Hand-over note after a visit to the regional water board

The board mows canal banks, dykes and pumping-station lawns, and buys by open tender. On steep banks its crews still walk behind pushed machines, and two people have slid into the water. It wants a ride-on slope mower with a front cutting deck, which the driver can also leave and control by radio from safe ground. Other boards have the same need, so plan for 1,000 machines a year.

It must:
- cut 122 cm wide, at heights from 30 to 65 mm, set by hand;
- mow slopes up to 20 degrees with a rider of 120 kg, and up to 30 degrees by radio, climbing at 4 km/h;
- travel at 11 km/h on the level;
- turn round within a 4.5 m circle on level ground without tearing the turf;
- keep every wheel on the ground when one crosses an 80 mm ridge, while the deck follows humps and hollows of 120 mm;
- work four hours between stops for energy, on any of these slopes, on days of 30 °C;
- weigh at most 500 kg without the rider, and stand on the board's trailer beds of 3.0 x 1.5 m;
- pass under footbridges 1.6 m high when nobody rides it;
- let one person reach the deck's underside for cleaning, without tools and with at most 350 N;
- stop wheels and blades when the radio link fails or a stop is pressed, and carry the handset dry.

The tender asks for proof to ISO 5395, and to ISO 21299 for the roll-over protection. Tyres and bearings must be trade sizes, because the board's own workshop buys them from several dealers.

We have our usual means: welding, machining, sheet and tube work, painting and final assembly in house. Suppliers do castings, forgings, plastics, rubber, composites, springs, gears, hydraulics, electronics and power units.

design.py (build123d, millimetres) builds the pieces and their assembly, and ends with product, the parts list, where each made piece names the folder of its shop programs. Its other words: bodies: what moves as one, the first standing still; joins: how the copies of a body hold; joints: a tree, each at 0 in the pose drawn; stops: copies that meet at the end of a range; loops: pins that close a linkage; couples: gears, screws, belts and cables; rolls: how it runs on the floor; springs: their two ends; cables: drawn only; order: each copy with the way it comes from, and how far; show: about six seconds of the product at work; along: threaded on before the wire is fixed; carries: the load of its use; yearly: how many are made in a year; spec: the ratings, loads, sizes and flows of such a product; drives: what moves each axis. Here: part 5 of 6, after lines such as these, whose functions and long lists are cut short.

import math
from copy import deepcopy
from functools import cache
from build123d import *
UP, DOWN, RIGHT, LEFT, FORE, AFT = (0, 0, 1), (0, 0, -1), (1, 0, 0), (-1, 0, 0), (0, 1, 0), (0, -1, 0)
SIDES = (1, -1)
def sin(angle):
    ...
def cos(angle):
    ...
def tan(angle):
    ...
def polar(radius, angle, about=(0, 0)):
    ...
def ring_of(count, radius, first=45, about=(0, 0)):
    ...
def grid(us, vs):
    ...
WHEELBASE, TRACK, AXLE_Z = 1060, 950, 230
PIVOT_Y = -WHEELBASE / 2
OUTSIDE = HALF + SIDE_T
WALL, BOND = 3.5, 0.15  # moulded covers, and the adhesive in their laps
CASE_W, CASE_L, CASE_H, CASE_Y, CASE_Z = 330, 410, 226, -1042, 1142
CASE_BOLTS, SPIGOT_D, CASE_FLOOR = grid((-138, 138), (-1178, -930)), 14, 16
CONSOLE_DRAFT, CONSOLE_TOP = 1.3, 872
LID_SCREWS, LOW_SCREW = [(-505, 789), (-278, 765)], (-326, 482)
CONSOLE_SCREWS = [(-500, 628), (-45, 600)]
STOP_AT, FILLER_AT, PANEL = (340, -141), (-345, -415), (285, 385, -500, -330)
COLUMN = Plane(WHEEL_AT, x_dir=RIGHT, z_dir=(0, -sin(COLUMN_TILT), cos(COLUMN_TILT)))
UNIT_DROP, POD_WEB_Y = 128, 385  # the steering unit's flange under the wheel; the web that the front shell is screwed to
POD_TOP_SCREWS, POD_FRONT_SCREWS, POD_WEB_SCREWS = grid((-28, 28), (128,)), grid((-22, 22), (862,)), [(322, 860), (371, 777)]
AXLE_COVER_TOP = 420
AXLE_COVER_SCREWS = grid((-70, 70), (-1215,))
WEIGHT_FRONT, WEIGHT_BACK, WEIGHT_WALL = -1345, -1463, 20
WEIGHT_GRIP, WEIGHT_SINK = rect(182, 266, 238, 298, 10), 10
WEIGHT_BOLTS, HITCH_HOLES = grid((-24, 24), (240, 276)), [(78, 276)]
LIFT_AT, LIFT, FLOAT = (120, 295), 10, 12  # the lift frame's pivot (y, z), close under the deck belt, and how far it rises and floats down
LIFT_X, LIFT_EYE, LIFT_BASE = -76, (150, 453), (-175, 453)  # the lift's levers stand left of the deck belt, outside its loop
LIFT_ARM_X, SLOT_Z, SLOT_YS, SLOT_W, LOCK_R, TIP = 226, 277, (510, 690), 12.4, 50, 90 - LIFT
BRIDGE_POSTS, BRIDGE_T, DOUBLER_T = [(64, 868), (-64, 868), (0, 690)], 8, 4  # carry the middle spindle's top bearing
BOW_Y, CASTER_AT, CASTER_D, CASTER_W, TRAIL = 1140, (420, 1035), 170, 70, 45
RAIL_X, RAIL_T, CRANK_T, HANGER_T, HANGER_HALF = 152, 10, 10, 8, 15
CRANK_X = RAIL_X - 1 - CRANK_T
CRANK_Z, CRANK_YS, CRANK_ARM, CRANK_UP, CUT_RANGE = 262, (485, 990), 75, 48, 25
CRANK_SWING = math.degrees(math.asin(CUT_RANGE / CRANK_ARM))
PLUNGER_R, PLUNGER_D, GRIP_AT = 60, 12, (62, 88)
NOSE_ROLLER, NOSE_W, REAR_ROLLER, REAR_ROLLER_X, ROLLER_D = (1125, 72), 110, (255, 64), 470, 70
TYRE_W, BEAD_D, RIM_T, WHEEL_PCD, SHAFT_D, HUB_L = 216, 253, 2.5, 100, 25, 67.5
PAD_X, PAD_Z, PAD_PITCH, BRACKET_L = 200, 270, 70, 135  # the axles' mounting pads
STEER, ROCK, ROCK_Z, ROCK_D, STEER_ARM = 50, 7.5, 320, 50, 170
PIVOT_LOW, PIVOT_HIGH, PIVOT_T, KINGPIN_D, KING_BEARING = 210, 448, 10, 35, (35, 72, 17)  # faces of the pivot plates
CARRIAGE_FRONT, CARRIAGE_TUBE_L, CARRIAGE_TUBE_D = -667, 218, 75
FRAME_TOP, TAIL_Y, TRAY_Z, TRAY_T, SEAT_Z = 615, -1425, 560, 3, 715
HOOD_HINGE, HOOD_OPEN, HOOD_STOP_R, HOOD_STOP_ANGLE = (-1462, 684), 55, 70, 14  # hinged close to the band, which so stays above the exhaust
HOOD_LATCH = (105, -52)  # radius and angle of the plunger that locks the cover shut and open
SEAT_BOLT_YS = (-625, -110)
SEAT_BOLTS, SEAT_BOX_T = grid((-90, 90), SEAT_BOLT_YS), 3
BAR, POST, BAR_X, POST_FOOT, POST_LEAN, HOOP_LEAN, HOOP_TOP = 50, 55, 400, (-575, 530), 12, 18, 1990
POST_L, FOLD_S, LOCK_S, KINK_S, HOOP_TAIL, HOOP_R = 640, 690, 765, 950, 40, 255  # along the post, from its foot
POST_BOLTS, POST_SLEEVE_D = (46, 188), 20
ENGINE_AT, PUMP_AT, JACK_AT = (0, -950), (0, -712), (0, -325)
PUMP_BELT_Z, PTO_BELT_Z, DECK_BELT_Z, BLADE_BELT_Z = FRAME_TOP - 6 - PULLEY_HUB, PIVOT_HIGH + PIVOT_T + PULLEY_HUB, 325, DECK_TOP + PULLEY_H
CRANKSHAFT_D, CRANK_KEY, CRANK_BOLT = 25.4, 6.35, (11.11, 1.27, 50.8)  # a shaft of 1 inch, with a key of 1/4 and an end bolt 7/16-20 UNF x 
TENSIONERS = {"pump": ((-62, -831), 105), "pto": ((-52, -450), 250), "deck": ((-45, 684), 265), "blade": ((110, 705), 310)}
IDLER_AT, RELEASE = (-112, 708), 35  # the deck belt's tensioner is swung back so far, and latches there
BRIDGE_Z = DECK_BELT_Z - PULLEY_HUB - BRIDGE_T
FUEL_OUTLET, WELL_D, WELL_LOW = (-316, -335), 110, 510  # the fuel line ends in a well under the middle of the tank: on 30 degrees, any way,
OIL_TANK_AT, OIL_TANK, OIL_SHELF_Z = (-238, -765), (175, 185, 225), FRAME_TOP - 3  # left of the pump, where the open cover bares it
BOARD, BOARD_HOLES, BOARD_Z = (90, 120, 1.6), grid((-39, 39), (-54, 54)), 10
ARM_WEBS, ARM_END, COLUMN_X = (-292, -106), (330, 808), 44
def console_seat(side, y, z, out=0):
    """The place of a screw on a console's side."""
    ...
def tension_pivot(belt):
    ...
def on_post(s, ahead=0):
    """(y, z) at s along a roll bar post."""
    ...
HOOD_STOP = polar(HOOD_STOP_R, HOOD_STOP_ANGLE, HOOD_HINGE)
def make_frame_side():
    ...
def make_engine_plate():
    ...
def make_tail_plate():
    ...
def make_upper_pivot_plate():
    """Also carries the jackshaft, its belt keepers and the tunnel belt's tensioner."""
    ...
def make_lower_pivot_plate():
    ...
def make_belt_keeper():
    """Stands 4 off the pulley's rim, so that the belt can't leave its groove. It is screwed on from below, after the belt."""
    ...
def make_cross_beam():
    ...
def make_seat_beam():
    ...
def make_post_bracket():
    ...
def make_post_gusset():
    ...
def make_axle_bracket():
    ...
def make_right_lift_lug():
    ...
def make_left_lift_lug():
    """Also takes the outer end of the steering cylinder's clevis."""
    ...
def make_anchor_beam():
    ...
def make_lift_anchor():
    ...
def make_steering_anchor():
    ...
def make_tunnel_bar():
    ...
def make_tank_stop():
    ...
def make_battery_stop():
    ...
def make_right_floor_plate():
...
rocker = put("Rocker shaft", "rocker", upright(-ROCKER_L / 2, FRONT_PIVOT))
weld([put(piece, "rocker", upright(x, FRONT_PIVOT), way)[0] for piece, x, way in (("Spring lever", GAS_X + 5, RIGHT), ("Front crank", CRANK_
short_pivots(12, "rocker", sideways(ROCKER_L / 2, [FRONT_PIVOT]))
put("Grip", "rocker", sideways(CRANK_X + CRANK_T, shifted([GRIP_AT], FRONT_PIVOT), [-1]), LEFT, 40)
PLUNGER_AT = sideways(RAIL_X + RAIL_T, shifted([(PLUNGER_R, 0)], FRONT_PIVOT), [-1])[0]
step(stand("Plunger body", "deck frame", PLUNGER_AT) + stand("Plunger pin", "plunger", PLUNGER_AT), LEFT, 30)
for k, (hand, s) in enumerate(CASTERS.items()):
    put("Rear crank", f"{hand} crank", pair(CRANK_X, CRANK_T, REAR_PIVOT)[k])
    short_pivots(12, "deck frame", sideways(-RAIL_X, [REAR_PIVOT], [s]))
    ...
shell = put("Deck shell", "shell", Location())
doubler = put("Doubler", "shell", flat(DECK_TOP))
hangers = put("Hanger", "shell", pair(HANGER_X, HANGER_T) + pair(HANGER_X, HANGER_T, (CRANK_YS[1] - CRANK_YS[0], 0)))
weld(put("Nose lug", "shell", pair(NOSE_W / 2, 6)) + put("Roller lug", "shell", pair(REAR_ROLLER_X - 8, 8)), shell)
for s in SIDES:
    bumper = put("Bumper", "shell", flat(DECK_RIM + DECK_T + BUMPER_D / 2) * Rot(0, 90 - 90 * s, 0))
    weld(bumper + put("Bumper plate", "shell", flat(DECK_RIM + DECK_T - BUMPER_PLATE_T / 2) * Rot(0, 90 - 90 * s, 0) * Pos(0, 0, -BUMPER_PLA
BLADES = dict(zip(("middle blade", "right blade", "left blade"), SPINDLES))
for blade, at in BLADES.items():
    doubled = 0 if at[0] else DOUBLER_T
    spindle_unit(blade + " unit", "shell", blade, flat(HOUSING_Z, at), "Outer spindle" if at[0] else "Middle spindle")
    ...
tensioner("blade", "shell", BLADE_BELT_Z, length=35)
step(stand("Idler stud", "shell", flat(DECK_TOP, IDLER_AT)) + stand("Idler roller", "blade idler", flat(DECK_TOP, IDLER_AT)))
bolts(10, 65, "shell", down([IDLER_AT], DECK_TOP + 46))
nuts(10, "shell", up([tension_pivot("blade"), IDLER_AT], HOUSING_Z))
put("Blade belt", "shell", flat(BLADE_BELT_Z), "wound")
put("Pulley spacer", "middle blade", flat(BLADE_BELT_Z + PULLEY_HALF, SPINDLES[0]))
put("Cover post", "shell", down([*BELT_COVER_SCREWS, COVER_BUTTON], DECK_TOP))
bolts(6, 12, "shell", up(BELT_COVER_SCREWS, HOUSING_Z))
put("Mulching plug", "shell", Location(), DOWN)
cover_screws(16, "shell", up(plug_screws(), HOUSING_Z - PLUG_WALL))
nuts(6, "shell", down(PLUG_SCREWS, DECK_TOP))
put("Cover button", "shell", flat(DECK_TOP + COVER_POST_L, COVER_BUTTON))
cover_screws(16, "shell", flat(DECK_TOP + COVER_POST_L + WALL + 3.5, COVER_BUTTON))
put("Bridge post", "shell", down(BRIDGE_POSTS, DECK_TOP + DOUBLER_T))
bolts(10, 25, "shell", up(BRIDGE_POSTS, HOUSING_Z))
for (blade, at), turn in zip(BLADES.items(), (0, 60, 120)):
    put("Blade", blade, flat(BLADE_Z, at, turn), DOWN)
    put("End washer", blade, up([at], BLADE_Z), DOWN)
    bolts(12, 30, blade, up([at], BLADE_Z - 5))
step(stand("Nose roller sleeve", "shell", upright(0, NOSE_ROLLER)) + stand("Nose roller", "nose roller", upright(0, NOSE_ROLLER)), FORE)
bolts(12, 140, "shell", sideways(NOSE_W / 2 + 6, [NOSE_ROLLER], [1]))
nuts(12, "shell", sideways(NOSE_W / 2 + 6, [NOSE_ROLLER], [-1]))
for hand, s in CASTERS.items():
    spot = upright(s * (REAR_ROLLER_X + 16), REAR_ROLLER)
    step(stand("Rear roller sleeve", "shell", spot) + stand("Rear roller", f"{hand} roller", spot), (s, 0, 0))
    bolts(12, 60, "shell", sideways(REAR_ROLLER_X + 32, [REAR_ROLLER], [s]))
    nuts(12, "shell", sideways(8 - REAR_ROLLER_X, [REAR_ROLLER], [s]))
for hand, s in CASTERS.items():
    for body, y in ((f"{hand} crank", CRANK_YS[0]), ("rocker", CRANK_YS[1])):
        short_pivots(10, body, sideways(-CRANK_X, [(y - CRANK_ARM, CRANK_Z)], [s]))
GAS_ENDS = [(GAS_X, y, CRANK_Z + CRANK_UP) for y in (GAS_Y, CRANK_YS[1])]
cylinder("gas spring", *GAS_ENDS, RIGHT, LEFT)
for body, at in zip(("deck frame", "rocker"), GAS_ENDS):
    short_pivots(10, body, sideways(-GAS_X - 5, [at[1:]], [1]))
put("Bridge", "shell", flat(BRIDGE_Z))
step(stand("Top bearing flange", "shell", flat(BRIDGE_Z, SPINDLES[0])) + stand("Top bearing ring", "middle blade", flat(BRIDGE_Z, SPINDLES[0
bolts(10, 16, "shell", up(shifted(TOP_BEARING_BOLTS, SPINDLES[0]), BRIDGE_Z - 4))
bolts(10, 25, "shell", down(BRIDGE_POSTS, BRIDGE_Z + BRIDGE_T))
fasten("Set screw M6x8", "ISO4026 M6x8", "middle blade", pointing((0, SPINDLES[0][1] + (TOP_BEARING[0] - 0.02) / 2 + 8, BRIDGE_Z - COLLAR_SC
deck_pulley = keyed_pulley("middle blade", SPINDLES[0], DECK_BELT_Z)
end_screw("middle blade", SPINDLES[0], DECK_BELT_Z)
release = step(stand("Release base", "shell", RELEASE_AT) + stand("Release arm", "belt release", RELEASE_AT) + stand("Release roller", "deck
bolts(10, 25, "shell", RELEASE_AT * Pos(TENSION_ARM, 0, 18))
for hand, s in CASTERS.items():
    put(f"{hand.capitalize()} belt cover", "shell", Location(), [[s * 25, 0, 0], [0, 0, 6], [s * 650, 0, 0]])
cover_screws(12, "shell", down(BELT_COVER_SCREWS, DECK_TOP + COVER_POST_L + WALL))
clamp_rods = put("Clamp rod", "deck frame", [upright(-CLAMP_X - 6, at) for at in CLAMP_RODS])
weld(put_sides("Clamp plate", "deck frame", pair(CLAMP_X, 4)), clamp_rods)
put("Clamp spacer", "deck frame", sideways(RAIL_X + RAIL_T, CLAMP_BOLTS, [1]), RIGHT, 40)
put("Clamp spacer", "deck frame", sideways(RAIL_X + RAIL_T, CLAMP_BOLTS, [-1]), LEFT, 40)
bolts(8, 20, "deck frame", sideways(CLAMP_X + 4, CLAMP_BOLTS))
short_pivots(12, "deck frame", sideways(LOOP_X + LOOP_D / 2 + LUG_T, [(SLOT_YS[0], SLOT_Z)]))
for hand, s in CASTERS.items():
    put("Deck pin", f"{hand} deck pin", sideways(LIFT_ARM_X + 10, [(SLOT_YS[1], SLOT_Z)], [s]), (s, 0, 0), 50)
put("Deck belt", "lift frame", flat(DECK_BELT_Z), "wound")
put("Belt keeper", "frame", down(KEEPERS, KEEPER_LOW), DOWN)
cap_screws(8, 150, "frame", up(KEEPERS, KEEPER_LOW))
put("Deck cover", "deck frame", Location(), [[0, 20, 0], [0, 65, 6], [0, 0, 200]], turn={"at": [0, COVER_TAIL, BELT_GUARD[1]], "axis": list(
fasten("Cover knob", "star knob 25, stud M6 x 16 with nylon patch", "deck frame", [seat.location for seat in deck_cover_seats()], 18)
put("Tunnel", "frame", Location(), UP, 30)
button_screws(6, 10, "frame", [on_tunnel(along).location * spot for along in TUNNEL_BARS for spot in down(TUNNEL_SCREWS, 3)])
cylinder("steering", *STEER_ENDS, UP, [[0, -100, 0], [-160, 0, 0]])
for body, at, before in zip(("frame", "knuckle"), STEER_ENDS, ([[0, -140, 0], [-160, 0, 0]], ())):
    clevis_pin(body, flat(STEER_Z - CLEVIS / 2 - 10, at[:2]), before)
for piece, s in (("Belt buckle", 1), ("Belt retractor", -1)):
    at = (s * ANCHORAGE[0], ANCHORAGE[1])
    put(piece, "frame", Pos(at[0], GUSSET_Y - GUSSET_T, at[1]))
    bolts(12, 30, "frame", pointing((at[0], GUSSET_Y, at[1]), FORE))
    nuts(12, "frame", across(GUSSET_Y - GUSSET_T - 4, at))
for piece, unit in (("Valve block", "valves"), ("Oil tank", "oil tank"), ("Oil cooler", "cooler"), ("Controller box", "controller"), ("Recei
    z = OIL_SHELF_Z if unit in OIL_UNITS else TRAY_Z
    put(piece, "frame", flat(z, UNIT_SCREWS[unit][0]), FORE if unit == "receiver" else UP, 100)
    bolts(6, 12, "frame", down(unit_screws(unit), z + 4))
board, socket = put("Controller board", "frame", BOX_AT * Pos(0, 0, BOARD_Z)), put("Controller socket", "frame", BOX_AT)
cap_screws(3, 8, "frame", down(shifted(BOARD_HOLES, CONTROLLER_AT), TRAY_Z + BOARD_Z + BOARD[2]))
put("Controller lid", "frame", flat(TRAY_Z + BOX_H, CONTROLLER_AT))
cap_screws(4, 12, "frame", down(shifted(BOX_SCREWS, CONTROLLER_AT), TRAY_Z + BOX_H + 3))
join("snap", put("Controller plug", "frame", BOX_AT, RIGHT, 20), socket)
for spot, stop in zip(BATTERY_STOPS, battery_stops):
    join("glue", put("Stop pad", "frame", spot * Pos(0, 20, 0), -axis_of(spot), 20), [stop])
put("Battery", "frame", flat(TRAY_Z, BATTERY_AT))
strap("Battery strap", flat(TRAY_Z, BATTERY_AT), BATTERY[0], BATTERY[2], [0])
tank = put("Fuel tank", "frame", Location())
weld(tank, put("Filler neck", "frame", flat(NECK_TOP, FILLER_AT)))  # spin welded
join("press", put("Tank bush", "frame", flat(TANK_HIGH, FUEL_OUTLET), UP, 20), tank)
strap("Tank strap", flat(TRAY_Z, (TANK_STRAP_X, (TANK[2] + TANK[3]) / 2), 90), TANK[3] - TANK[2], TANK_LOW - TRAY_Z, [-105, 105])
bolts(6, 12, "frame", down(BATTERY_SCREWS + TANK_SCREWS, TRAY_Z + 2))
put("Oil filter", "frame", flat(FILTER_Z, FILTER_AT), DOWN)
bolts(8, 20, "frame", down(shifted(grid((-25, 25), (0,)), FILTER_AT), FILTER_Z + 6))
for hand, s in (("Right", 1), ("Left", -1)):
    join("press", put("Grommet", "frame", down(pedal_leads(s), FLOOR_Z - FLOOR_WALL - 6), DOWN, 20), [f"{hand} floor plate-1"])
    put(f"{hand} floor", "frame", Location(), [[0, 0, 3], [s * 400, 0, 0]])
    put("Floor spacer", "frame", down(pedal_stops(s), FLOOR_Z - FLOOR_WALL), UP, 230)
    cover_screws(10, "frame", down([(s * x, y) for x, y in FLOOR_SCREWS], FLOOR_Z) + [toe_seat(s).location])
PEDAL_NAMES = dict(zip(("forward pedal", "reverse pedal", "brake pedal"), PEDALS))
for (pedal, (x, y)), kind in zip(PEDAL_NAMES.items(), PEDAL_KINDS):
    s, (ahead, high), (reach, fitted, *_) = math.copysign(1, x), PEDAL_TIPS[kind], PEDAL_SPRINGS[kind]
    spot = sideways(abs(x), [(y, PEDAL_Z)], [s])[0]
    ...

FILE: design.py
# Consoles and seat.
for hand, s in (("Right", 1), ("Left", -1)):
    begin(hand.lower() + " console")
    console = put(f"{hand} console", "frame", Location())
    join("glue", put(f"{hand} stripe", "frame", Location(), (s, 0, 0)), console)
    end()
    fit(hand.lower() + " console", UP, 600)
    cover_screws(12, "frame", [console_seat(s, y, z).location for y, z in [*CONSOLE_SCREWS, LOW_SCREW]])
    begin(hand.lower() + " console lid")
    lid = put(f"{hand} console lid", "frame", Location())
    if s > 0:
        panel = flat(CONSOLE_TOP, PANEL_AT)
        switches = step(stand("Switch panel", "frame", panel) + stand("Clutch knob", "frame", panel * Pos(*CLUTCH_KNOB)))
        join("snap", switches[:1], lid)
        join("press", switches[1:], switches[:1])
        put("Stop button", "frame", flat(CONSOLE_TOP, STOP_AT))
        put("Button nut", "frame", up([STOP_AT], CONSOLE_TOP - WALL), DOWN, 60)
    end()
    fit(hand.lower() + " console lid", UP, 200)
    cover_screws(12, "frame", [console_seat(s, y, z).location for y, z in LID_SCREWS])
put("Filler cap", "frame", flat(NECK_TOP, FILLER_AT))
put("Seat", "frame", Location(), UP, 600)
for y, way in zip(SEAT_BOLT_YS, (-90, 40)):
    bolts(8, 16, "frame", down([at for at in SEAT_BOLTS if at[1] == y], SEAT_Z + 4), [[0, way, 0]])

# Steering column.
UNIT_AT = COLUMN.offset(-UNIT_DROP).location
step(stand("Steering unit", "frame", UNIT_AT) + stand("Steering shaft", "steering wheel", UNIT_AT), [list(COLUMN.z_dir * -150), [0, -220, 0]])
button_screws(6, 16, "frame", [UNIT_AT * Pos(*at, 4) for at in UNIT_BOLTS])
put("Pod web", "frame", Location(), FORE)
bolts(6, 12, "frame", sideways(COLUMN_X + 6, POD_WEB_SCREWS))
put("Pod top", "frame", Location(), COLUMN.z_dir)
fasten("Tapping screw", "TAPPING 4.8x16", "frame", [UNIT_AT * spot for spot in up(POD_TOP_SCREWS, 0)], 18)
begin("pod front")
join("glue", put("Pod front", "frame", Location()), put("Lamp", "frame", Location(), AFT))
end()
fit("pod front", FORE)
fasten("Tapping screw", "TAPPING 4.8x16", "frame", [across(POD_WEB_Y, at) for at in POD_FRONT_SCREWS], 18)
put("Steering wheel", "steering wheel", COLUMN.location, COLUMN.z_dir)
bolts(8, 20, "steering wheel", UNIT_AT * Pos(0, 0, WHEEL_SEAT + 34))

# Engine cover with the handset's case. The carrier is hinged on first, while its screws lie open.
begin("carrier")
carrier = put("Hood carrier", "hood", Location())
weld(carrier, put("Hood lug", "hood", pair(OUTSIDE + 1, HOOD_LUG_T, HOOD_HINGE), (0, cos(45), -sin(45))))
weld_nuts(8, "hood", up(CASE_BOLTS, CARRIER_TOP - 3), carrier)
end()
fit("carrier", UP, 520)
pivots(12, 12, "frame", sideways(OUTSIDE, [HOOD_HINGE]))
hood_stops = cap_screws(8, 12, "frame", sideways(OUTSIDE, [HOOD_STOP]))
LATCH_AT = sideways(OUTSIDE + 1 + HOOD_LUG_T, [polar(*HOOD_LATCH, HOOD_HINGE)], [-1])[0]
step(stand("Plunger body", "hood", LATCH_AT) + stand("Plunger pin", "hood latch", LATCH_AT), LEFT, 30)
begin("engine cover")
hood = put("Hood", "hood", Location())
skirt = [put(piece, "hood", Location(), DOWN)[0] for piece in ("Right cheek", "Left cheek", "Grille")]
join("glue", put("Hood top", "hood", Location()) + skirt, hood)
join("glue", put("Hood band", "hood", Location(), AFT, 850), skirt)
end()
fit("engine cover", UP, 520)
put("Case spacer", "hood", down(CASE_BOLTS, CARRIER_TOP))
put("Case tray", "hood", Location())
CASE_AT = flat(CASE_Z, (0, CASE_Y))
put("Case", "hood", CASE_AT)
fasten("Wide washer M8", "wide washer ISO 7093 M8", "hood", down(CASE_BOLTS, CASE_Z + CASE_FLOOR), 200)
bolts(8, 65, "hood", down(CASE_BOLTS, CASE_Z + CASE_FLOOR + 2))
put("Case lid", "hood", CASE_AT)
put("Case fittings", "hood", CASE_AT, RIGHT, 30)

# Roll bar.
for hand, s in CASTERS.items():
    foot = Pos(s * BAR_X, *POST_FOOT) * Rot(POST_LEAN, 0, 0)
    begin(hand + " post")
    post = put("Post", "frame", foot)
    weld(put("Post sleeve", "frame", [foot * upright(-POST / 2, (0, along)) for along in POST_BOLTS], RIGHT, 70), post)
    cheeks = put_sides("Hinge cheek", "frame", [foot * spot for spot in pair(POST / 2, 6)])
    weld(cheeks, post + put("Hinge stop", "frame", foot * across(BAR / 2 + 6), FORE))
    end()
    fit(hand + " post", (s, 0, 0))
    bolts(12, 70, "frame", sideways(BAR_X + POST / 2, [on_post(along) for along in POST_BOLTS], [s]))
put("Hoop", "hoop", Location(), (0, -cos(POST_LEAN), -sin(POST_LEAN)), 100)
FOLD_AT, LOCK_AT, CHEEK_X = on_post(FOLD_S), on_post(LOCK_S), BAR_X + POST / 2 + 6
put("Washer M12", "frame", sideways(BAR_X + BAR / 2, [FOLD_AT]) + sideways(BAR_X - POST / 2, [FOLD_AT]), (0, -cos(POST_LEAN), -sin(POST_LEAN)), 60)
bolts(12, 90, "frame", sideways(CHEEK_X, [FOLD_AT]))
nuts(12, "frame", sideways(-(2 * BAR_X - CHEEK_X), [FOLD_AT]))
for hand, s in CASTERS.items():
    put("Lock pin", f"{hand} lock pin", sideways(CHEEK_X, [LOCK_AT], [s]), (s, 0, 0), 100)

# Rear weight and axle cover, wheels.
put("Axle cover", "carriage", Location(), [[0, 0, 25], [0, -600, 0]])
cover_screws(16, "carriage", down(AXLE_COVER_SCREWS, AXLE_COVER_TOP))
put("Rear weight", "carriage", Location(), AFT)
button_screws(10, 20, "carriage", [across(WEIGHT_BACK + WEIGHT_SINK, at) for at in WEIGHT_BOLTS])
for wheel, (s, y) in WHEELS.items():
    out, middle = (s, 0, 0), on_wheel(wheel, TRACK / 2)
    put("Hub key", wheel, on_wheel(wheel, HUB_X + HUB_KEY_AT) * Pos(SHAFT_D / 2, 0, 0), UP, 12)
    put("Hub", wheel, on_wheel(wheel, TRACK / 2 - RIM_T), out)
    put("Hub washer", wheel, on_wheel(wheel, TRACK / 2 + RIM_T), out)
    bolts(10, 25, wheel, on_wheel(wheel, TRACK / 2 + RIM_T + 5))
    begin(wheel + " and tyre")
    halves = put("Inner rim", wheel, middle * Rot(180, 0, 0)) + put("Outer rim", wheel, middle, out)
    weld(halves[:1], halves[1:])  # seam welded, airtight
    valve = middle * VALVE_AT.location
    join("press", put("Tyre valve", wheel, valve, -axis_of(valve), 70), halves[1:])
    join("press", put("Tyre", wheel, middle, out), halves)  # the air in it holds the beads on their seats
    end()
    fit(wheel + " and tyre", out)
    bolts(12, 20, wheel, [middle * Pos(*at, RIM_T) for at in ring_of(4, WHEEL_PCD / 2)])


# ---------------------------------------------------------------- the product

ORANGE, GREY, MID_GREY, BLACK = "#f2501c plastic", "#484a4e plastic", "#535559 plastic", "#1e1f21 plastic"
COATED, DECK_COATED, PALE, ZINC, RED = "#3a3b3e paint", "#4b4a4e paint", "#c4c8cc paint", "zinc steel", "#c4202c plastic"
S235, S355, C45, DC01 = "mild steel S235", "structural steel S355", "steel C45", "steel DC01"


def tap(d, start, end, male=False, pitch=None):
    return {"male": male, "d": d, "pitch": pitch or PITCH[d], "from": list(start), "to": list(end)}


def taps(d, points, start, end):
    return [tap(d, (*at, start), (*at, end)) for at in points]


def made(material, finish, *names):
    return {name: {"folder": name.lower().replace(" ", "_"), "material": material, "finish": finish} for name in names}


def bought(name, material, finish, grams, threads=None):
    return {"bought": name, "material": material, "finish": finish, "grams": grams, **({"threads": threads} if threads else {})}


def fastener(piece, finish, grams, d, end):
    """A screw's thread runs down from z = 0, a nut's up."""
    return {piece: bought(fasteners[piece], STEEL, finish, grams, [tap(d, (0, 0, 0), (0, 0, end), end < 0)])}


ENGINE = "air-cooled V-twin petrol engine 726 cm3, fuel injected, upright shaft, 15.6 kW at 3000 rpm, 30 A charging coil"
AXLE = "hydrostatic motor axle 20:1 with differential and spring-applied brake with a hand lever for towing"
PUMP = "variable piston pump 21 cm3 with charge pump, working pump, relief and towing valves, and spring-centred 12 V servo"
CLUTCH = "electromagnetic blade clutch-brake 12 V 4 A, 140 N m"
TENSIONER, IDLER = "sprung belt tensioner with flat roller 76", "flat belt idler 76 on sealed bearing"
STEERING_CYLINDER, LIFT_CYLINDER = "hydraulic cylinder 40/20 x 260 with spherical eyes, position sensor and lock valve", "hydraulic cylinder 40/20 x 63 with spherical eyes and position sensor"
RELEASE_UNIT = "sprung belt tensioner with flat roller 76, release handle and catch"
ORBITAL, PEDAL_SENSOR = "orbital steering unit 80 cm3", "pedal pivot with two-channel Hall angle sensor 5 V"
CASE, PANEL_UNIT, PLUNGER = "hard case 410 x 330 x 226 with latches and handle", "switch panel 12 V: key, throttle, lift, mode and blade switch", "sprung index plunger M12 x 10, hardened pin 6, stroke 8"
CASTER_WHEEL, NOSE, GAUGE = "caster wheel 170 x 70 with bearing sleeve", "scalp roller 70 x 106 with sleeve", "scalp roller 70 x 28 with sleeve"
TOP_BEARING_UNIT = "self-aligning bearing unit SBPFL206 with pressed flanges and a locking screw"
GAS_SPRING = "gas spring 14/28, stroke 100, 650 N, with eyes 12"
STEEL, ALLOY = "steel", "aluminium"

pieces = {
    **made("ASA", ORANGE, "Hood", "Right stripe", "Left stripe", "Pod front", "Deck cover"),
    **made("ASA", GREY, "Hood top", "Right cheek", "Left cheek", "Right console", "Left console", "Right console lid", "Left console lid", "Pod top", "Right floor", "Left floor"),
    **made("ASA", MID_GREY, "Grille", "Hood band", "Axle cover", "Right belt cover", "Left belt cover"),
    **made("HDPE", BLACK, "Fuel tank", "Mulching plug"),
    **made(S355, COATED, "Frame side", "Upper pivot plate", "Lower pivot plate", "Post gusset", "Floor bearer", "Mudguard stay", "Cross beam", "Seat beam", "Anchor beam", "Post bracket", "Right lift lug", "Left lift lug", "Lift anchor", "Steering anchor", "Right floor plate", "Left floor plate",
           "Front arm web", "Rear arm web", "Hood lug", "Post", "Hinge cheek", "Hinge stop", "Hoop", "Knuckle tube", "Knuckle plate", "Knuckle web", "Steering arm", "Steering block", "Steering cheek", "Rock shaft",
           "Carriage tube", "Carriage web", "Carriage side", "Carriage tail", "Axle bracket"),
    **made(S235, COATED, "Engine plate", "Console stay", "Oil shelf", "Cooler shelf", "Belt pan", "Clutch shroud", "Tail plate", "Tunnel", "Tunnel bar", "Battery stop", "Tank stop", "Battery strap", "Post sleeve", "Guard post", "Filter bracket", "Right tray", "Left tray",
           "Apron", "Seat box", "Column arm", "Column plate", "Unit plate", "Pod web", "Cover bridge", "Hood carrier"),
    **made(S235, "#1c1d1f paint", "Case tray"),
    **made(S355, DECK_COATED, "Lift beam", "Lift lever", "Lift ear", "Lift arm", "Deck beam", "Rear deck lug", "Front deck lug", "Bridge", "Deck loop", "Rail", "Caster plate", "Caster crown", "Caster cheek", "Caster stem"),
    **made(S235, DECK_COATED, "Cross flat", "Belt guard", "Doubler", "Cover base", "Spring lug", "Caster sleeve", "Hanger", "Nose lug", "Roller lug", "Bumper", "Bumper plate"),
    **made(S355, ZINC, "Pedal", "Reverse pedal"),
    **made(DC01, DECK_COATED, "Deck shell", "Clutch guard"),
    **made(DC01, PALE, "Inner rim", "Outer rim"),
    **made(S235, ZINC, "Tank strap", "Rocker shaft", "Front crank", "Rear crank", "Height lever", "Clamp plate", "Clamp rod", "Spring lever", "Floor spacer", "Tie rod", "Cover post", "Cover button", "Belt keeper", "Case spacer", "Clamp spacer",
           "Kingpin ring", "Kingpin sleeve", "Kingpin spacer", "Bearing spacer", "Jackshaft spacer", "Bridge post", "End washer", "Hub washer", "Thrust washer"),
    **made(C45, "blackened steel", "Outer spindle", "Middle spindle", "Jackshaft", "Kingpin"),
    **made(S235, "blackened steel", "Pulley spacer"),
    **made("ductile iron", COATED, "Hub"),
    **made("alloy steel 42CrMo4", "#202020 paint", "Blade"),
    **made("cast iron", "#66696e paint", "Rear weight"),
    **made("cast iron", COATED, "Pulley", "Pump pulley", "Engine pulley"),
    **made("aluminium A356", ALLOY, "Spindle housing", "Jackshaft housing"),
    **made("spring steel", ZINC, "Pedal spring", "Reverse pedal spring"),
    **made("FR4", "green", "Controller board"),
    **{piece: {"bought": name} for piece, name in fasteners.items()},
    **fastener("Shoulder screw 12x12", ZINC, 35, 10, -SHOULDER[12][1]),
    **fastener("Shoulder screw 16x12", ZINC, 68, 12, -SHOULDER[16][1]),
    **fastener("Shoulder screw 16x40", ZINC, 112, 12, -SHOULDER[16][1]),
    **{name: entry for length in (10, 12, 16) for name, entry in fastener(f"Pivot screw 12x{length}", ZINC, 17 + length, 10, -PIVOT_SCREW[1]).items()},
    **{name: entry for length in (10, 12, 16) for name, entry in fastener(f"Cover screw M6x{length}", "blackened steel", 4, 6, -length).items()},
    **{name: entry for d in WELD_NUT for name, entry in fastener(f"Weld nut M{d}", COATED, d - 3, d, WELD_NUT[d][1]).items()},
    "Spindle bearing outer ring": bought("ball bearing 6205-2RS C3", STEEL, STEEL, 88),
    "Spindle bearing inner ring": bought("ball bearing 6205-2RS C3", STEEL, STEEL, 40),
    "Kingpin bearing outer ring": bought("ball bearing 6207-2RS C3", STEEL, STEEL, 200),
    "Kingpin bearing inner ring": bought("ball bearing 6207-2RS C3", STEEL, STEEL, 90),
    "Top bearing flange": bought(TOP_BEARING_UNIT, STEEL, ZINC, 260),
    "Top bearing ring": bought(TOP_BEARING_UNIT, STEEL, STEEL, 120, [tap(6, (0, 22, -COLLAR_SCREW), (0, TOP_BEARING[0] / 2, -COLLAR_SCREW))]),
    "Clutch bolt": bought(fasteners["Clutch bolt"], STEEL, ZINC, 50, [tap(CRANK_BOLT[0], (0, 0, 0), (0, 0, -CRANK_BOLT[2]), True, CRANK_BOLT[1])]),
    "Wide washer M8": bought(fasteners["Wide washer M8"], STEEL, ZINC, 6),
    "Engine key": bought("parallel key 1/4 x 1/4 x 7/8", STEEL, STEEL, 7),
    "Rock bush": bought("flanged self-lubricating bronze bush 50 x 60 x 50", "bronze", "bronze", 410),
    "Caster bush": bought("flanged sintered bush 20 x 26 x 20", "bronze", "bronze", 42),
    "Key": bought("parallel key DIN 6885 A 8 x 7 x 22", STEEL, STEEL, 9),
    "Hub key": bought("parallel key DIN 6885 A 8 x 7 x 56", STEEL, STEEL, 24),
    "Tyre valve": bought("snap-in tyre valve TR412", "rubber", "black rubber", 8),
    "Tyre": bought("block-tread tyre 18 x 8.5-10, tubeless", "rubber", "#262524 rubber", 5600),
    "Axle": bought(AXLE, ALLOY, ALLOY, 16300, taps(12, grid((-PAD_X, PAD_X), (-PAD_PITCH / 2, PAD_PITCH / 2)), PAD_Z - AXLE_Z, PAD_Z - AXLE_Z - 24)),
    "Axle shaft": bought(AXLE, STEEL, STEEL, 1140, taps(10, [(0, 0)], HUB_L - 1, HUB_L - 25)),
    "Engine": bought(ENGINE, ALLOY, "#2c2d30 paint", 48800,
                     taps(10, ring_of(4, 127), 0, 24) + [tap(8, *(exhaust_port(s).from_local_coords((*at, z)) for z in (0, -20))) for s in SIDES for at in PORT_BOLTS]),
    "Crankshaft": bought(ENGINE, STEEL, STEEL, 1300, [tap(CRANK_BOLT[0], (0, 0, -110), (0, 0, -78), pitch=CRANK_BOLT[1])]),
    "Silencer": bought("silencer with flanged headers for the V-twin", STEEL, "stainless steel", 4200),
    "Exhaust gasket": bought("steel-clad graphite exhaust gasket 29, for two M8 at 58", STEEL, STEEL, 12),
    "Pump": bought(PUMP, ALLOY, ALLOY, 9500),
    "Pump shaft": bought(PUMP, STEEL, STEEL, 1000, taps(10, [(0, 0)], CLUTCH_TOP - FRAME_TOP + 1, CLUTCH_TOP - FRAME_TOP + 25)),
    "Clutch rotor": bought(CLUTCH, STEEL, ZINC, 3200),
    "Clutch field": bought(CLUTCH, STEEL, "blackened steel", 1500),
    "Pump belt": bought("ribbed belt 6PK930, 16 kW at 3000 rpm", "rubber", "black rubber", 100),
    **{name: bought(f"aramid-cord V-belt A{inches}", "rubber", "black rubber", 3 * inches) for name, inches in (("Tunnel belt", 66), ("Deck belt", 105), ("Blade belt", 89))},
    "Tensioner": bought(TENSIONER, ALLOY, ALLOY, 260),
    "Tensioner roller": bought(TENSIONER, STEEL, ZINC, 240),
    "Release base": bought(RELEASE_UNIT, ALLOY, ALLOY, 140),
    "Release arm": bought(RELEASE_UNIT, STEEL, ZINC, 330),
    "Release roller": bought(RELEASE_UNIT, STEEL, ZINC, 240),
    "Cover knob": bought(fasteners["Cover knob"], "PA6", BLACK, 14, [tap(6, (0, 0, 0), (0, 0, -16), True)]),
    "Idler stud": bought(IDLER, STEEL, ZINC, 90),
    "Idler roller": bought(IDLER, STEEL, ZINC, 240),
    "Steering barrel": bought(STEERING_CYLINDER, STEEL, "black paint", 2900),
    "Steering rod": bought(STEERING_CYLINDER, STEEL, "chrome", 1200),
    "Lift barrel": bought(LIFT_CYLINDER, STEEL, "black paint", 2000),
    "Lift rod": bought(LIFT_CYLINDER, STEEL, "chrome", 700),
    "Gas spring barrel": bought(GAS_SPRING, STEEL, "black paint", 330),
    "Gas spring rod": bought(GAS_SPRING, STEEL, "chrome", 210),
    "Rod end": bought("rod end ISO 12240-4 K, M12", STEEL, ZINC, 115, taps(12, [(0, 0)], ROD_END_L, ROD_END_L - ROD_THREAD)),
    "Caster wheel sleeve": bought(CASTER_WHEEL, STEEL, ZINC, 90),
    "Caster wheel": bought(CASTER_WHEEL, "rubber", "black rubber", 1100),
    "Nose roller sleeve": bought(NOSE, STEEL, ZINC, 120),
    "Nose roller": bought(NOSE, "PA6", GREY, 330),
    "Rear roller sleeve": bought(GAUGE, STEEL, ZINC, 40),
    "Rear roller": bought(GAUGE, "PA6", BLACK, 95),
    "Plunger body": bought(PLUNGER, STEEL, ZINC, 42, [tap(PLUNGER_D, (0, 0, 0), (0, 0, -RAIL_T), True)]),
    "Plunger pin": bought(PLUNGER, STEEL, BLACK, 18),
    "Grip": bought("taper handle 92, stud M8", "PA6", RED, 55, [tap(8, (0, 0, 0), (0, 0, -CRANK_T), True)]),
    "Lock pin": bought("ball lock pin 12 x 70 with ring", STEEL, ZINC, 95),
    "Deck pin": bought("ball lock pin 12 x 25 with ring", STEEL, ZINC, 55),
    "Belt retractor": bought("lap belt to ISO 3776 with locking retractor and tongue", STEEL, BLACK, 620),
    "Belt buckle": bought("lap belt's buckle on a stalk", STEEL, BLACK, 260),

    "Steering unit": bought(ORBITAL, STEEL, "black paint", 2600, taps(6, UNIT_BOLTS, 0, -14)),
    "Steering shaft": bought(ORBITAL, STEEL, STEEL, 350, taps(8, [(0, 0)], WHEEL_SEAT + 29, WHEEL_SEAT + 9)),
    "Steering wheel": bought("steering wheel 365 with spinner knob", "PP", BLACK, 1200),
    "Lamp": bought("LED headlamp 12 V 18 W", "PC", "#9aa4ac plastic", 420),
    "Seat": bought("high-back seat on slides, with armrests and presence switch", STEEL, "#2a2c30 plastic", 15000),
    "Case": bought(CASE, "PP", ORANGE, 1900),
    "Case lid": bought(CASE, "PP", ORANGE, 800),
    "Case fittings": bought(CASE, "PP", BLACK, 200),
    "Valve block": bought("valve block 12 V: proportional steering valve, load-holding lift valve with float and 20 bar weight transfer, brake release valve", ALLOY, ALLOY, 3800),
    "Oil tank": bought("hydraulic oil tank with breather, dipstick and suction strainer, filled with 6 l", "PA6", "white plastic", 6200),
    "Oil cooler": bought("oil cooler 80 W/K with thermostat and fan 12 V 5 A", ALLOY, "black paint", 2400),
    "Oil filter": bought("spin-on hydraulic filter with head", STEEL, "white paint", 900, taps(8, grid((-25, 25), (0,)), 0, -16)),
    "Controller box": bought("die-cast box 136 x 108 x 48, IP67, slotted for the socket", ALLOY, ALLOY, 420, taps(3, BOARD_HOLES, BOARD_Z, 2) + taps(4, BOX_SCREWS, BOX_H, BOX_H - 12)),
    "Controller lid": bought("lid with seal for the die-cast box", ALLOY, ALLOY, 120),
    "Controller socket": bought("sealed 35-way right-angle header AMPSEAL 776163, gold contacts 17 A, with slot gasket", "PBT", BLACK, 48),
    "Controller plug": bought("sealed 35-way plug AMPSEAL 776164, gold contacts 17 A", "PBT", BLACK, 40),
    "Receiver": bought("safety radio receiver 2.4 GHz, CAN, 12 V 0.2 A, with two monitored stop relays 20 A in series", "PA6", BLACK, 350),
    "Tilt sensor": bought("two-axis tilt sensor, CAN, 12 V 0.05 A", "PA6", BLACK, 90),
    "Fuse box": bought("fuse and relay box 12 V, main fuse 40 A", "PA6", BLACK, 300),
    "Battery": bought("sealed lead battery 12 V 30 Ah", "PP", BLACK, 9500),
    "Grommet": bought("push-in grommet 14 for a cable of 4", "rubber", "black rubber", 2),
    "Frame grommet": bought("open grommet for a hole of 48 in a plate of 6", "rubber", "black rubber", 8),
    "Right edge trim": bought("edge trim for sheet of 3, cut to 415", "rubber", "black rubber", 14),
    "Left edge trim": bought("edge trim for sheet of 3, cut to 135", "rubber", "black rubber", 5),
    "Tube plug": bought("ribbed plug for tube 70 x 3", "HDPE", BLACK, 22),
    **{name: bought(f"self-adhesive EPDM foam pad {length} x 28 x 10", "foam", "black rubber", length / 20) for name, length in (("Strap pad", 100), ("Stop pad", 50))},
    "Tank bush": bought("NBR fuel tank bush for a hole of 14 and a line of 8", "rubber", "black rubber", 3),
    "Filler neck": bought("spin-weld filler neck M60", "HDPE", BLACK, 25, [tap(NECK_D, (0, 0, 0), (0, 0, -12), True, 3)]),
    "Filler cap": bought("fuel cap M60 with rollover vent", "PA6", BLACK, 70, [tap(NECK_D, (0, 0, -11), (0, 0, 0), pitch=3)]),
    "Stop button": bought("emergency stop button 22 mm, 12 V 20 A", "PA6", RED, 70, [tap(22, (0, 0, 0), (0, 0, -45), True, 1)]),
    "Button nut": bought("panel nut M22 x 1", "PA6", BLACK, 4, [tap(22, (0, 0, 0), (0, 0, 6), pitch=1)]),
    "Switch panel": bought(PANEL_UNIT, "PA6", BLACK, 380),
    "Clutch knob": bought(PANEL_UNIT, "PA6", RED, 20),
    "Pedal sensor": bought(PEDAL_SENSOR, ALLOY, "black paint", 170),
    "Pedal shaft": bought(PEDAL_SENSOR, STEEL, ZINC, 50, taps(6, [(0, 0)], 5.5, -10)),
    "Pedal pad": bought("push-on pedal pad 56", "rubber", "black rubber", 110),
}
pieces["Tie rod"]["threads"] = [tap(12, (0, 0, 0), (0, 0, 30), True), tap(12, (0, 0, TIE_ROD_L), (0, 0, TIE_ROD_L - 30), True)]


def hinge(name, on, at, axis, moves=None, **more):
    return {"name": name, "type": "hinge", "on": on, "moves": moves or name, "at": list(at), "axis": list(axis), **more}


def slide(name, on, at, axis, span, **more):
    return {"name": name, "type": "slide", "on": on, "moves": name, "at": list(at), "axis": list(axis), "range": span, **more}


def pin(first, second, at, axis=RIGHT):
    return {"between": [first, second], "at": list(at), "axis": list(axis)}


def belted(follows, drive, pulleys, belt_name):
    return {"follows": follows, "drive": drive, "between": pulleys, "belt": belt_name + " belt-1"}


STEER_WAY = (Vector(STEER_ENDS[1]) - Vector(STEER_ENDS[0])).normalized()
joints = [
    *[hinge(wheel, "carriage" if y else "frame", (s * TRACK / 2, y, AXLE_Z), LEFT) for wheel, (s, y) in WHEELS.items()],
    hinge("steer", "frame", (0, PIVOT_Y, ROCK_Z), UP, "knuckle", range=[-STEER, STEER]),
    hinge("rock", "knuckle", (0, CARRIAGE_FRONT - CARRIAGE_TUBE_L / 2, ROCK_Z), FORE, "carriage", range=[-ROCK, ROCK], holds_by="load"),
    hinge("steering barrel", "frame", STEER_ENDS[0], UP, range=[-1, 10]),
    slide("steering rod", "steering barrel", STEER_ENDS[1], STEER_WAY, [-119, 137]),
    hinge("lift", "frame", (0, *LIFT_AT), RIGHT, "lift frame", range=[-FLOAT, LIFT]),
    *[slide(f"{hand} deck pin", "lift frame", (s * LIFT_ARM_X, SLOT_YS[1], SLOT_Z), (s, 0, 0), [0, 40], comes_out=True) for hand, s in CASTERS.items()],
    # No tool is needed: the cover's knobs come out by hand, the tensioner latches back, and the slack belt lifts off the middle spindle's pulley. The raised deck then tips with 300 N at its bow.
    hinge("belt release", "shell", (*tension_pivot("deck"), BRIDGE_Z + BRIDGE_T + 14), UP, range=[0, RELEASE], holds_by=release[1::-1]),
    {"name": "service", "type": "turn-slide", "on": "lift frame", "moves": "deck frame", "at": [0, SLOT_YS[0], SLOT_Z], "axis": list(FORE), "about": list(RIGHT),
     "range": {"slide": [0, SLOT_YS[1] - SLOT_YS[0]], "turn": [0, TIP]}, "after": {"lift": LIFT, "belt release": RELEASE, "right deck pin": 40, "left deck pin": 40, "service.slide": SLOT_YS[1] - SLOT_YS[0]}, "holds_by": ["Deck pin-1", front_lugs[0]]},
    hinge("lift barrel", "frame", LIFT_ENDS[0], RIGHT, range=[-2, 1]),
    slide("lift rod", "lift barrel", LIFT_ENDS[1], FORE, [-28, 32.5]),
    hinge("gas spring barrel", "deck frame", GAS_ENDS[0], RIGHT, range=[-2, 2]),
    slide("gas spring rod", "gas spring barrel", GAS_ENDS[1], FORE, [-17, 17]),
    slide("plunger", "deck frame", PLUNGER_AT.position, LEFT, [0, 8], holds_by=["Plunger pin-1", "Plunger body-1"]),
    hinge("cutting height", "deck frame", (0, *FRONT_PIVOT), LEFT, "rocker", range=[-CRANK_SWING, CRANK_SWING], after={"plunger": 8}, holds_by=["Plunger pin-1", "Height lever-1"]),
    hinge("shell", "rocker", (0, CRANK_YS[1] - CRANK_ARM, CRANK_Z), RIGHT),
    *[hinge(f"{hand} crank", "deck frame", (s * (CRANK_X + CRANK_T / 2), *REAR_PIVOT), LEFT) for hand, s in CASTERS.items()],
    *[hinge(f"{hand} tie rod", "rocker", (s * ROD_X, CRANK_YS[1], CRANK_Z + CRANK_UP), RIGHT) for hand, s in CASTERS.items()],
    hinge("crankshaft", "frame", (*ENGINE_AT, FRAME_TOP), DOWN),
    hinge("pump", "frame", (*PUMP_AT, FRAME_TOP), DOWN),
    hinge("jackshaft", "frame", (*JACK_AT, PIVOT_HIGH - 35), DOWN),
    *[hinge(blade, "shell", (*at, HOUSING_Z - 30), DOWN) for blade, at in BLADES.items()],
    *[hinge(f"{name} tensioner", on, (*TENSIONERS[name][0], z), UP) for name, on, z in (("pump", "frame", PUMP_BELT_Z), ("pto", "frame", PTO_BELT_Z), ("deck", "belt release", DECK_BELT_Z), ("blade", "shell", BLADE_BELT_Z))],
    hinge("blade idler", "shell", (*IDLER_AT, BLADE_BELT_Z), UP),
    *[hinge(f"{hand} caster", "deck frame", (s * CASTER_AT[0], CASTER_AT[1], SLEEVE_Z + SLEEVE_L / 2), UP) for hand, s in CASTERS.items()],
    *[hinge(f"{hand} caster wheel", f"{hand} caster", (s * CASTER_AT[0], CASTER_AT[1] - TRAIL, CASTER_D / 2), LEFT) for hand, s in CASTERS.items()],
    *[hinge(f"{hand} roller", "shell", (s * (REAR_ROLLER_X + 16), *REAR_ROLLER), LEFT) for hand, s in CASTERS.items()],
    hinge("nose roller", "shell", (0, *NOSE_ROLLER), LEFT),
    hinge("steering wheel", "frame", UNIT_AT.position, COLUMN.z_dir, holds_by="hand"),
    *[hinge(pedal, "frame", (x, y, PEDAL_Z), LEFT, range=[0, PEDAL_SWING]) for pedal, (x, y) in PEDAL_NAMES.items()],
    *[slide(f"{hand} lock pin", "frame", (s * BAR_X, *LOCK_AT), (s, 0, 0), [0, 85], comes_out=True) for hand, s in CASTERS.items()],
    hinge("fold", "frame", (0, *FOLD_AT), RIGHT, "hoop", range=[0, 90], after={"right lock pin": 85, "left lock pin": 85}, holds_by=["Lock pin-1", "Hoop-1"]),
    hinge("hood", "frame", (0, *HOOD_HINGE), RIGHT, range=[0, HOOD_OPEN], after={"hood latch": 8}, holds_by=["Plunger pin-2", sides[1]]),
    slide("hood latch", "hood", LATCH_AT.position, LEFT, [0, 8], holds_by=["Plunger pin-2", "Plunger body-2"]),
]

HOSE, LOOM, PLUS, MINUS = "black rubber", "#2b2b2b plastic", "red plastic", "black plastic"


def cable(d, finish, corners, far_body="frame", far=0):
    """Runs along corners, with bends of three diameters' radius unless a corner has its own."""
    points = [Vector(*corner[:3]) for corner in corners]
    ways = [(b - a).normalized() for a, b in zip(points, points[1:])]
    through = [["frame", list(points[0]), list(ways[0])]]
    for k, (before, after) in enumerate(zip(ways, ways[1:]), 1):
        reach = (*corners[k], 3.1 * d)[3] * tan(before.get_angle(after) / 2)
        body = far_body if k >= len(points) - far else "frame"
        through += [[body, list(points[k] + way * side * reach), list(way)] for way, side in ((before, -1), (after, 1))[:1 + (reach > 1)]]
    return {"d": d, "finish": finish, "through": [*through, [far_body, list(points[-1]), list(ways[-1])]]}


# Supply: one 12 V rail, from the 30 Ah battery and the engine's 30 A charging coil, through the 40 A main fuse; the starter takes 150 A straight from the battery.
# Behind the key, the fuse box feeds the engine's control unit and fuel pump (10 A), the oil cooler's fan (5 A), the lamp (1.5 A), and receiver, tilt sensor and switch panel (0.5 A), and joins their CAN bus.
# The controller (15 A fuse, wires of 1.5 mm2, contacts for 17 A) is fed through the receiver's two stop relays and the stop button, all in series; the mode switch bridges the relays for driving from the seat.
# It switches the blade clutch (4 A), the pump servo (2 x 1.2 A), the steering, lift, lower and float valves (5 x 1.5 A), the brake release valve (1.5 A) and the engine run relay: 10 A at most at one time.
# Each of the ten outputs limits its own current, turns itself off on a short, and is read back. A lead chafed to the frame is so found, and a high-side switch that a watchdog holds cuts off the coils' plus.
# Two protected 5 V supplies (0.1 A each), which are not the processor's, feed the pedal sensors, both cylinders' position sensors and the seat switch.
# Each pedal has two channels, one on each supply; if they disagree the machine stops. The brake pedal also drops pump and brake release by a circuit of its own, past the processor.
# The stop button, the handset's stop or a lost radio link drops all outputs: the pump centres, both axle brakes close, the blades are braked and the engine stops.
# The controller also drops the clutch while it lifts the deck, and when the deck hangs at the end of its float.
# Slopes: 20 degrees ridden and 30 by radio; beyond, the controller warns, stops the blades and only creeps.
# From the tilt and steering sensors it limits the lock on the side that unloads a front wheel: 50 degrees up to a slope of 10, 40 to 13, 30 to 16, 20 to 20, 10 to 25 and 5 to 30.
# At that limit the proportional valve bleeds off what the steering wheel feeds; if the slope grows under a held lock, the pump centres until the lock is eased.
# Oil: the pump (63 l/min, relief 200 bar) drives both axle motors in series. Its inlet lies under the oil level of the 6 l tank, on a short hose of 19 bore.
# The working pump (7 l/min, relief 70 bar) feeds steering, lift and brake release through the valve block, whose return runs through filter and cooler to the tank.
# The pump's case drain carries the loop's hot oil to the cooler, and the axles drain to the tank. The hoses to the rear axle bow outward, as slack for the steering.
# Hose ends, elbows, lugs, ties, the plugs of bought units and the chafe sleeves at the column arm's holes are not drawn
cables = [
    cable(28, HOSE, [(OIL_TANK_AT[0] + OIL_TANK[0] / 2 + 10, PUMP_AT[1], SUCTION_Z), (-72, PUMP_AT[1], SUCTION_Z)]),  # tank to the pump's inlet
    cable(19, HOSE, [(45, -254, 245), (45, -427, 245), (62, -479, 432), (62, -570, 432), (198, -730, 424), (53, -900, 400), (45, -1303, 388), (45, -1303, 258)], "carriage", 4),  # front axle to rear axle
    cable(19, HOSE, [(70, -742, 767), (140, -742, 767), (146, -715, 690), (152, -690, 524), (173, -435, 415), (18, -424, 417), (-62, -505, 432), (-62, -570, 432), (-198, -730, 424), (-53, -900, 400), (-45, -1303, 388), (-45, -1303, 258)], "carriage", 4),  # pump to rear axle
    cable(19, HOSE, [(70, -700, 767), (131, -700, 767), (131, -658, 682), (137, -651, 524), (154, -500, 334), (108, -456, 259), (-45, -434, 245), (-45, -254, 245)]),  # pump to front axle
    cable(9, HOSE, [(214, -515, 560), (214, -515, 506), (343, -330, 502), (350, -221, 557), (347, -212, 703), (339, 195, 713, 140), (146, 305, 809, 140), (-6, 317, 817), (-1, 316, 874), (-12, 188, 883), (-12, 150, 940)]),  # steering unit P
    cable(9, HOSE, [(214, -490, 560), (214, -490, 515), (365, -330, 512), (364, -219, 525), (364, -219, 710), (365, 210, 710, 140), (150, 340, 818, 140), (9, 321, 818), (9, 321, 885), (12, 190, 880), (12, 150, 940)]),  # steering unit T
    cable(9, HOSE, [(214, -465, 560), (214, -465, 532), (328, -328, 519), (351, -212, 526), (346, -200, 691), (331, 200, 690, 140), (148, 312, 793, 140), (-11, 331, 796), (-9, 320, 889), (-12, 195, 906), (-12, 172, 951)]),  # steering unit L
    cable(9, HOSE, [(192, -465, 560), (192, -465, 487), (363, -325, 491), (368, -206, 522), (361, -199, 689), (359, 190, 690, 140), (149, 328, 787, 140), (9, 339, 809), (12, 326, 888), (12, 193, 910), (12, 172, 951)]),  # steering unit R
    cable(5, LOOM, [(397, -210, 595), (355, -210, 595), (355, -210, 700), (355, 205, 700, 140), (150, 330, 808, 140), (0, 330, 808), (0, 330, 972)]),  # lamp
    cable(14, HOSE, [(172, -468, 560), (172, -468, 490), (192, -436, 460), (193, -424, 400), (264, -386, 324), (304, -345, 333), (347, -345, 333)]),  # valve block to filter
    cable(14, HOSE, [(385, -367, 333), (385, -430, 333), (350, -640, 470), (385, -757, 550), (385, -757, 655), (330, -757, 655)]),  # filter to cooler
    cable(14, HOSE, [(305, -757, 792), (305, -757, 862), (0, -722, 880), (-215, -715, 892), (-215, -715, 837)]),  # cooler to tank
    cable(11, HOSE, [(35, -712, 805), (82, -712, 805), (192, -565, 625), (192, -535, 625)]),  # working pump to valve block
    cable(11, HOSE, [(62, -745, 700), (100, -745, 700), (125, -762, 690), (160, -762, 690)]),  # case drain, pump to cooler
    cable(9, HOSE, [(0, -230, 250), (0, -403, 250), (26, -428, 392), (58, -510, 398), (58, -570, 398), (168, -730, 396), (4, -900, 394), (0, -1322, 388), (0, -1322, 250), (0, -1290, 250)], "carriage", 5),  # case drain, front axle to rear axle
    cable(9, HOSE, [(-18, -230, 250), (-18, -274, 250), (-108, -411, 298), (-228, -483, 345), (-239, -583, 487), (-200, -720, 555), (-200, -720, 612)]),  # case drain, front axle to tank
    cable(9, HOSE, [(170, -492, 560), (170, -492, 530), (156, -467, 521), (149, -162, 507), (134, -95, 472), (99, -105, 464), (20, -129, 453), (-40, -129, 453)], "lift barrel", 2),  # lift cylinder, base
    cable(9, HOSE, [(170, -515, 560), (170, -515, 480), (127, -94, 454), (65, -73, 490), (40, 39, 453), (-40, 39, 453)], "lift barrel", 2),  # lift cylinder, rod side
    cable(9, HOSE, [(192, -515, 560), (192, -515, 523), (133, -458, 512), (131, -207, 527), (-124, -211, 527), (-185, -358, 472), (-185, -358, 431)], "steering barrel", 2),  # steering cylinder, rod side
    cable(9, HOSE, [(192, -490, 560), (192, -490, 497), (155, -333, 499), (141, -221, 497), (130, -195, 519), (-127, -205, 518), (-195, -113, 486), (-211, -46, 469), (-211, -46, 431)], "steering barrel", 2),  # steering cylinder, base
    cable(6, HOSE, [(181, -503, 560), (181, -503, 538), (224, -489, 495), (100, -373, 381), (100, -353, 315), (18, -305, 250), (18, -230, 250)]),  # brake release, front
    cable(6, HOSE, [(203, -478, 560), (203, -478, 487), (164, -484, 461), (120, -496, 422), (72, -514, 412), (72, -570, 412), (180, -730, 408), (24, -900, 400), (18, -1322, 388), (18, -1322, 250), (18, -1290, 250)], "carriage", 5),  # brake release, rear
    cable(8, HOSE, [(*FUEL_OUTLET, WELL_LOW + 9), (*FUEL_OUTLET, 845), (-288, -420, 840), (-286, -500, 826), (-270, -530, 764), (-140, -683, 755), (-139, -863, 764), (-170, -960, 800), (-135, -960, 800)]),  # fuel, from the tank's well
    cable(8, PLUS, [(393, -355, 744), (432, -355, 744), (432, -236, 744), (432, -236, 610)]),  # battery plus to fuse box
    cable(8, MINUS, [(393, -495, 744), (447, -495, 744), (447, -220, 744), (445, -220, 610)]),  # battery minus to fuse box
    cable(10, PLUS, [(377, -355, 744), (275, -355, 744), (250, -545, 742), (215, -625, 748), (190, -680, 808), (180, -785, 808), (165, -812, 744), (165, -842, 744)]),  # battery plus to starter
    cable(10, MINUS, [(377, -495, 744), (268, -495, 744), (190, -575, 670), (104, -664, 652), (92, -775, 652), (120, -826, 650), (103, -847, 650)]),  # battery minus to engine block
    cable(10, LOOM, [(408, -236, 610), (408, -236, 641), (267, -293, 651), (261, -532, 659), (222, -590, 725), (212, -675, 806), (215, -885, 806), (180, -965, 800), (135, -965, 800)]),  # fuse box to engine: control unit, fuel pump, start, charging, CAN
    cable(5, LOOM, [(403, -222, 610), (403, -222, 643), (292, -270, 628), (223, -561, 652), (230, -630, 690), (245, -655, 704), (245, -684, 704)]),  # oil cooler's fan
    cable(4, PLUS, [(425, -165, 590), (425, -137, 590), (363, -117, 612), (385, -87, 592), (385, -73, 592)]),  # fuse box to the receiver's stop relays
    cable(4, PLUS, [(375, -73, 594), (375, -87, 594), (413, -91, 758), (371, -141, 838), (351, -141, 838)]),  # receiver's stop relays to stop button
    cable(4, PLUS, [(355, -336, 850), (355, -300, 850), (340, -175, 838), (340, -152, 838)]),  # mode switch to stop button
    cable(8, LOOM, [(425, -200, 610), (425, -200, 790), (370, -280, 850), (370, -336, 850)]),  # switch panel
    cable(5, LOOM, [(410, -165, 590), (410, -140, 590), (365, -130, 605), (365, -95, 592), (365, -73, 592)]),  # receiver
    cable(9, LOOM, [(290, -228, 592), (388, -228, 592), (275, -293, 621), (269, -485, 600), (230, -485, 600)]),  # valve coils
    cable(6, LOOM, [(290, -217, 593), (333, -217, 593), (269, -277, 639), (248, -540, 622), (160, -620, 690), (100, -668, 728), (90, -786, 740), (40, -786, 740)]),  # pump servo
    cable(6, LOOM, [(290, -229, 578), (315, -229, 578), (319, -266, 546), (275, -567, 534), (163, -721, 544), (127, -886, 555), (79, -895, 548), (61, -908, 547)]),  # blade clutch
    cable(2.7, PLUS, [(290, -208, 593), (312, -208, 593), (311, -141, 838), (329, -141, 838)]),  # stop button to controller
    cable(2.7, MINUS, [(290, -203, 593), (316, -203, 593), (368, -195, 595), (397, -195, 595)]),  # controller minus
    cable(4, LOOM, [(290, -195, 593), (318, -195, 593), (380, -172, 592), (397, -172, 592)]),  # CAN bus, controller to fuse box
    cable(4, LOOM, [(290, -195, 585), (318, -195, 585), (380, -180, 584), (397, -180, 584)]),  # engine run relay
    cable(4, LOOM, [(290, -200, 577), (340, -200, 577), (304, -124, 487), (213, -87, 500), (136, 20, 436), (134, 176, 345), (163, 262, 338), (163, 262, 365)]),  # forward pedal
    cable(4, LOOM, [(290, -194, 577), (329, -194, 577), (314, -160, 497), (145, 97, 396), (154, 180, 343), (260, 262, 338), (260, 262, 365)]),  # reverse pedal
    cable(4, LOOM, [(290, -206, 577), (318, -206, 577), (320, -204, 536), (-124, -196, 524), (-136, -100, 456), (-136, 36, 456), (-144, 176, 352), (-163, 262, 335), (-163, 262, 365)]),  # brake pedal
    cable(4, LOOM, [(290, -213, 577), (312, -213, 577), (326, -212, 535), (-134, -207, 535), (-205, -120, 434), (-205, -120, 420)], "steering barrel", 2),  # steering position
    cable(4, LOOM, [(290, -236, 577), (335, -236, 577), (335, -226, 528), (135, -214, 514), (60, -190, 514), (LIFT_X, -100, 505), (LIFT_X, -100, 478)], "lift barrel", 2),  # lift position
    cable(4, LOOM, [(290, -220, 577), (319, -220, 577), (318, -221, 534), (100, -215, 535), (30, -240, 599), (30, -240, 745)]),  # seat switch
    cable(4, LOOM, [(397, -190, 572), (379, -190, 572), (362, -188, 529), (-182, -200, 534), (-341, -142, 539), (-335, -76, 538), (-303, -69, 564), (-337, -55, 571), (-352, -55, 571)]),  # tilt sensor
]

def copies(name, piece):
    return [place * piece for place in places[name]]


if __name__ == "__main__":
    assembly = Compound(children=[
        *copies("Frame side", make_frame_side()),  # Frame side
        *copies("Engine plate", make_engine_plate()),  # Engine plate
        *copies("Lower pivot plate", make_lower_pivot_plate()),  # Lower pivot plate
        *copies("Upper pivot plate", make_upper_pivot_plate()),  # Upper pivot plate
        *copies("Tunnel bar", make_tunnel_bar()),  # Tunnel bar
        *copies("Anchor beam", make_anchor_beam()),  # Anchor beam
        *copies("Lift anchor", make_lift_anchor()),  # Lift anchor
        *copies("Belt keeper", make_belt_keeper()),  # Belt keeper
        *copies("Weld nut M10", make_weld_nut(10)),  # Weld nut M10
        *copies("Weld nut M8", make_weld_nut(8)),  # Weld nut M8
        *copies("Cross beam", make_cross_beam()),  # Cross beam
        *copies("Seat beam", make_seat_beam()),  # Seat beam
        *copies("Post bracket", make_post_bracket()),  # Post bracket
        *copies("Post gusset", make_post_gusset()),  # Post gusset
        *copies("Oil shelf", make_oil_shelf()),  # Oil shelf
        *copies("Cooler shelf", make_cooler_shelf()),  # Cooler shelf
        *copies("Weld nut M6", make_weld_nut(6)),  # Weld nut M6
        *copies("Tail plate", make_tail_plate()),  # Tail plate
        *copies("Guard post", make_guard_post()),  # Guard post
        *copies("Clutch shroud", make_clutch_shroud()),  # Clutch shroud
        *copies("Axle bracket", make_axle_bracket()),  # Axle bracket
        *copies("Right lift lug", make_right_lift_lug()),  # Right lift lug
        *copies("Right floor plate", make_right_floor_plate()),  # Right floor plate
        *copies("Floor bearer", make_floor_bearer()),  # Floor bearer
        *copies("Mudguard stay", make_mudguard_stay()),  # Mudguard stay
        *copies("Left lift lug", make_left_lift_lug()),  # Left lift lug
        *copies("Left floor plate", make_left_floor_plate()),  # Left floor plate
        *copies("Filter bracket", make_filter_bracket()),  # Filter bracket
        *copies("Steering anchor", make_steering_anchor()),  # Steering anchor
        *copies("Right tray", make_right_tray()),  # Right tray
        *copies("Console stay", make_console_stay()),  # Console stay
        *copies("Left tray", make_left_tray()),  # Left tray
        *copies("Apron", make_apron()),  # Apron
        *copies("Battery stop", make_battery_stop()),  # Battery stop
        *copies("Tank stop", make_tank_stop()),  # Tank stop
        *copies("Rear arm web", make_rear_arm_web()),  # Rear arm web
        *copies("Front arm web", make_front_arm_web()),  # Front arm web
        *copies("Seat box", make_seat_box()),  # Seat box
        *copies("Column arm", make_column_arm()),  # Column arm
        *copies("Column plate", make_column_plate()),  # Column plate
        *copies("Unit plate", make_unit_plate()),  # Unit plate
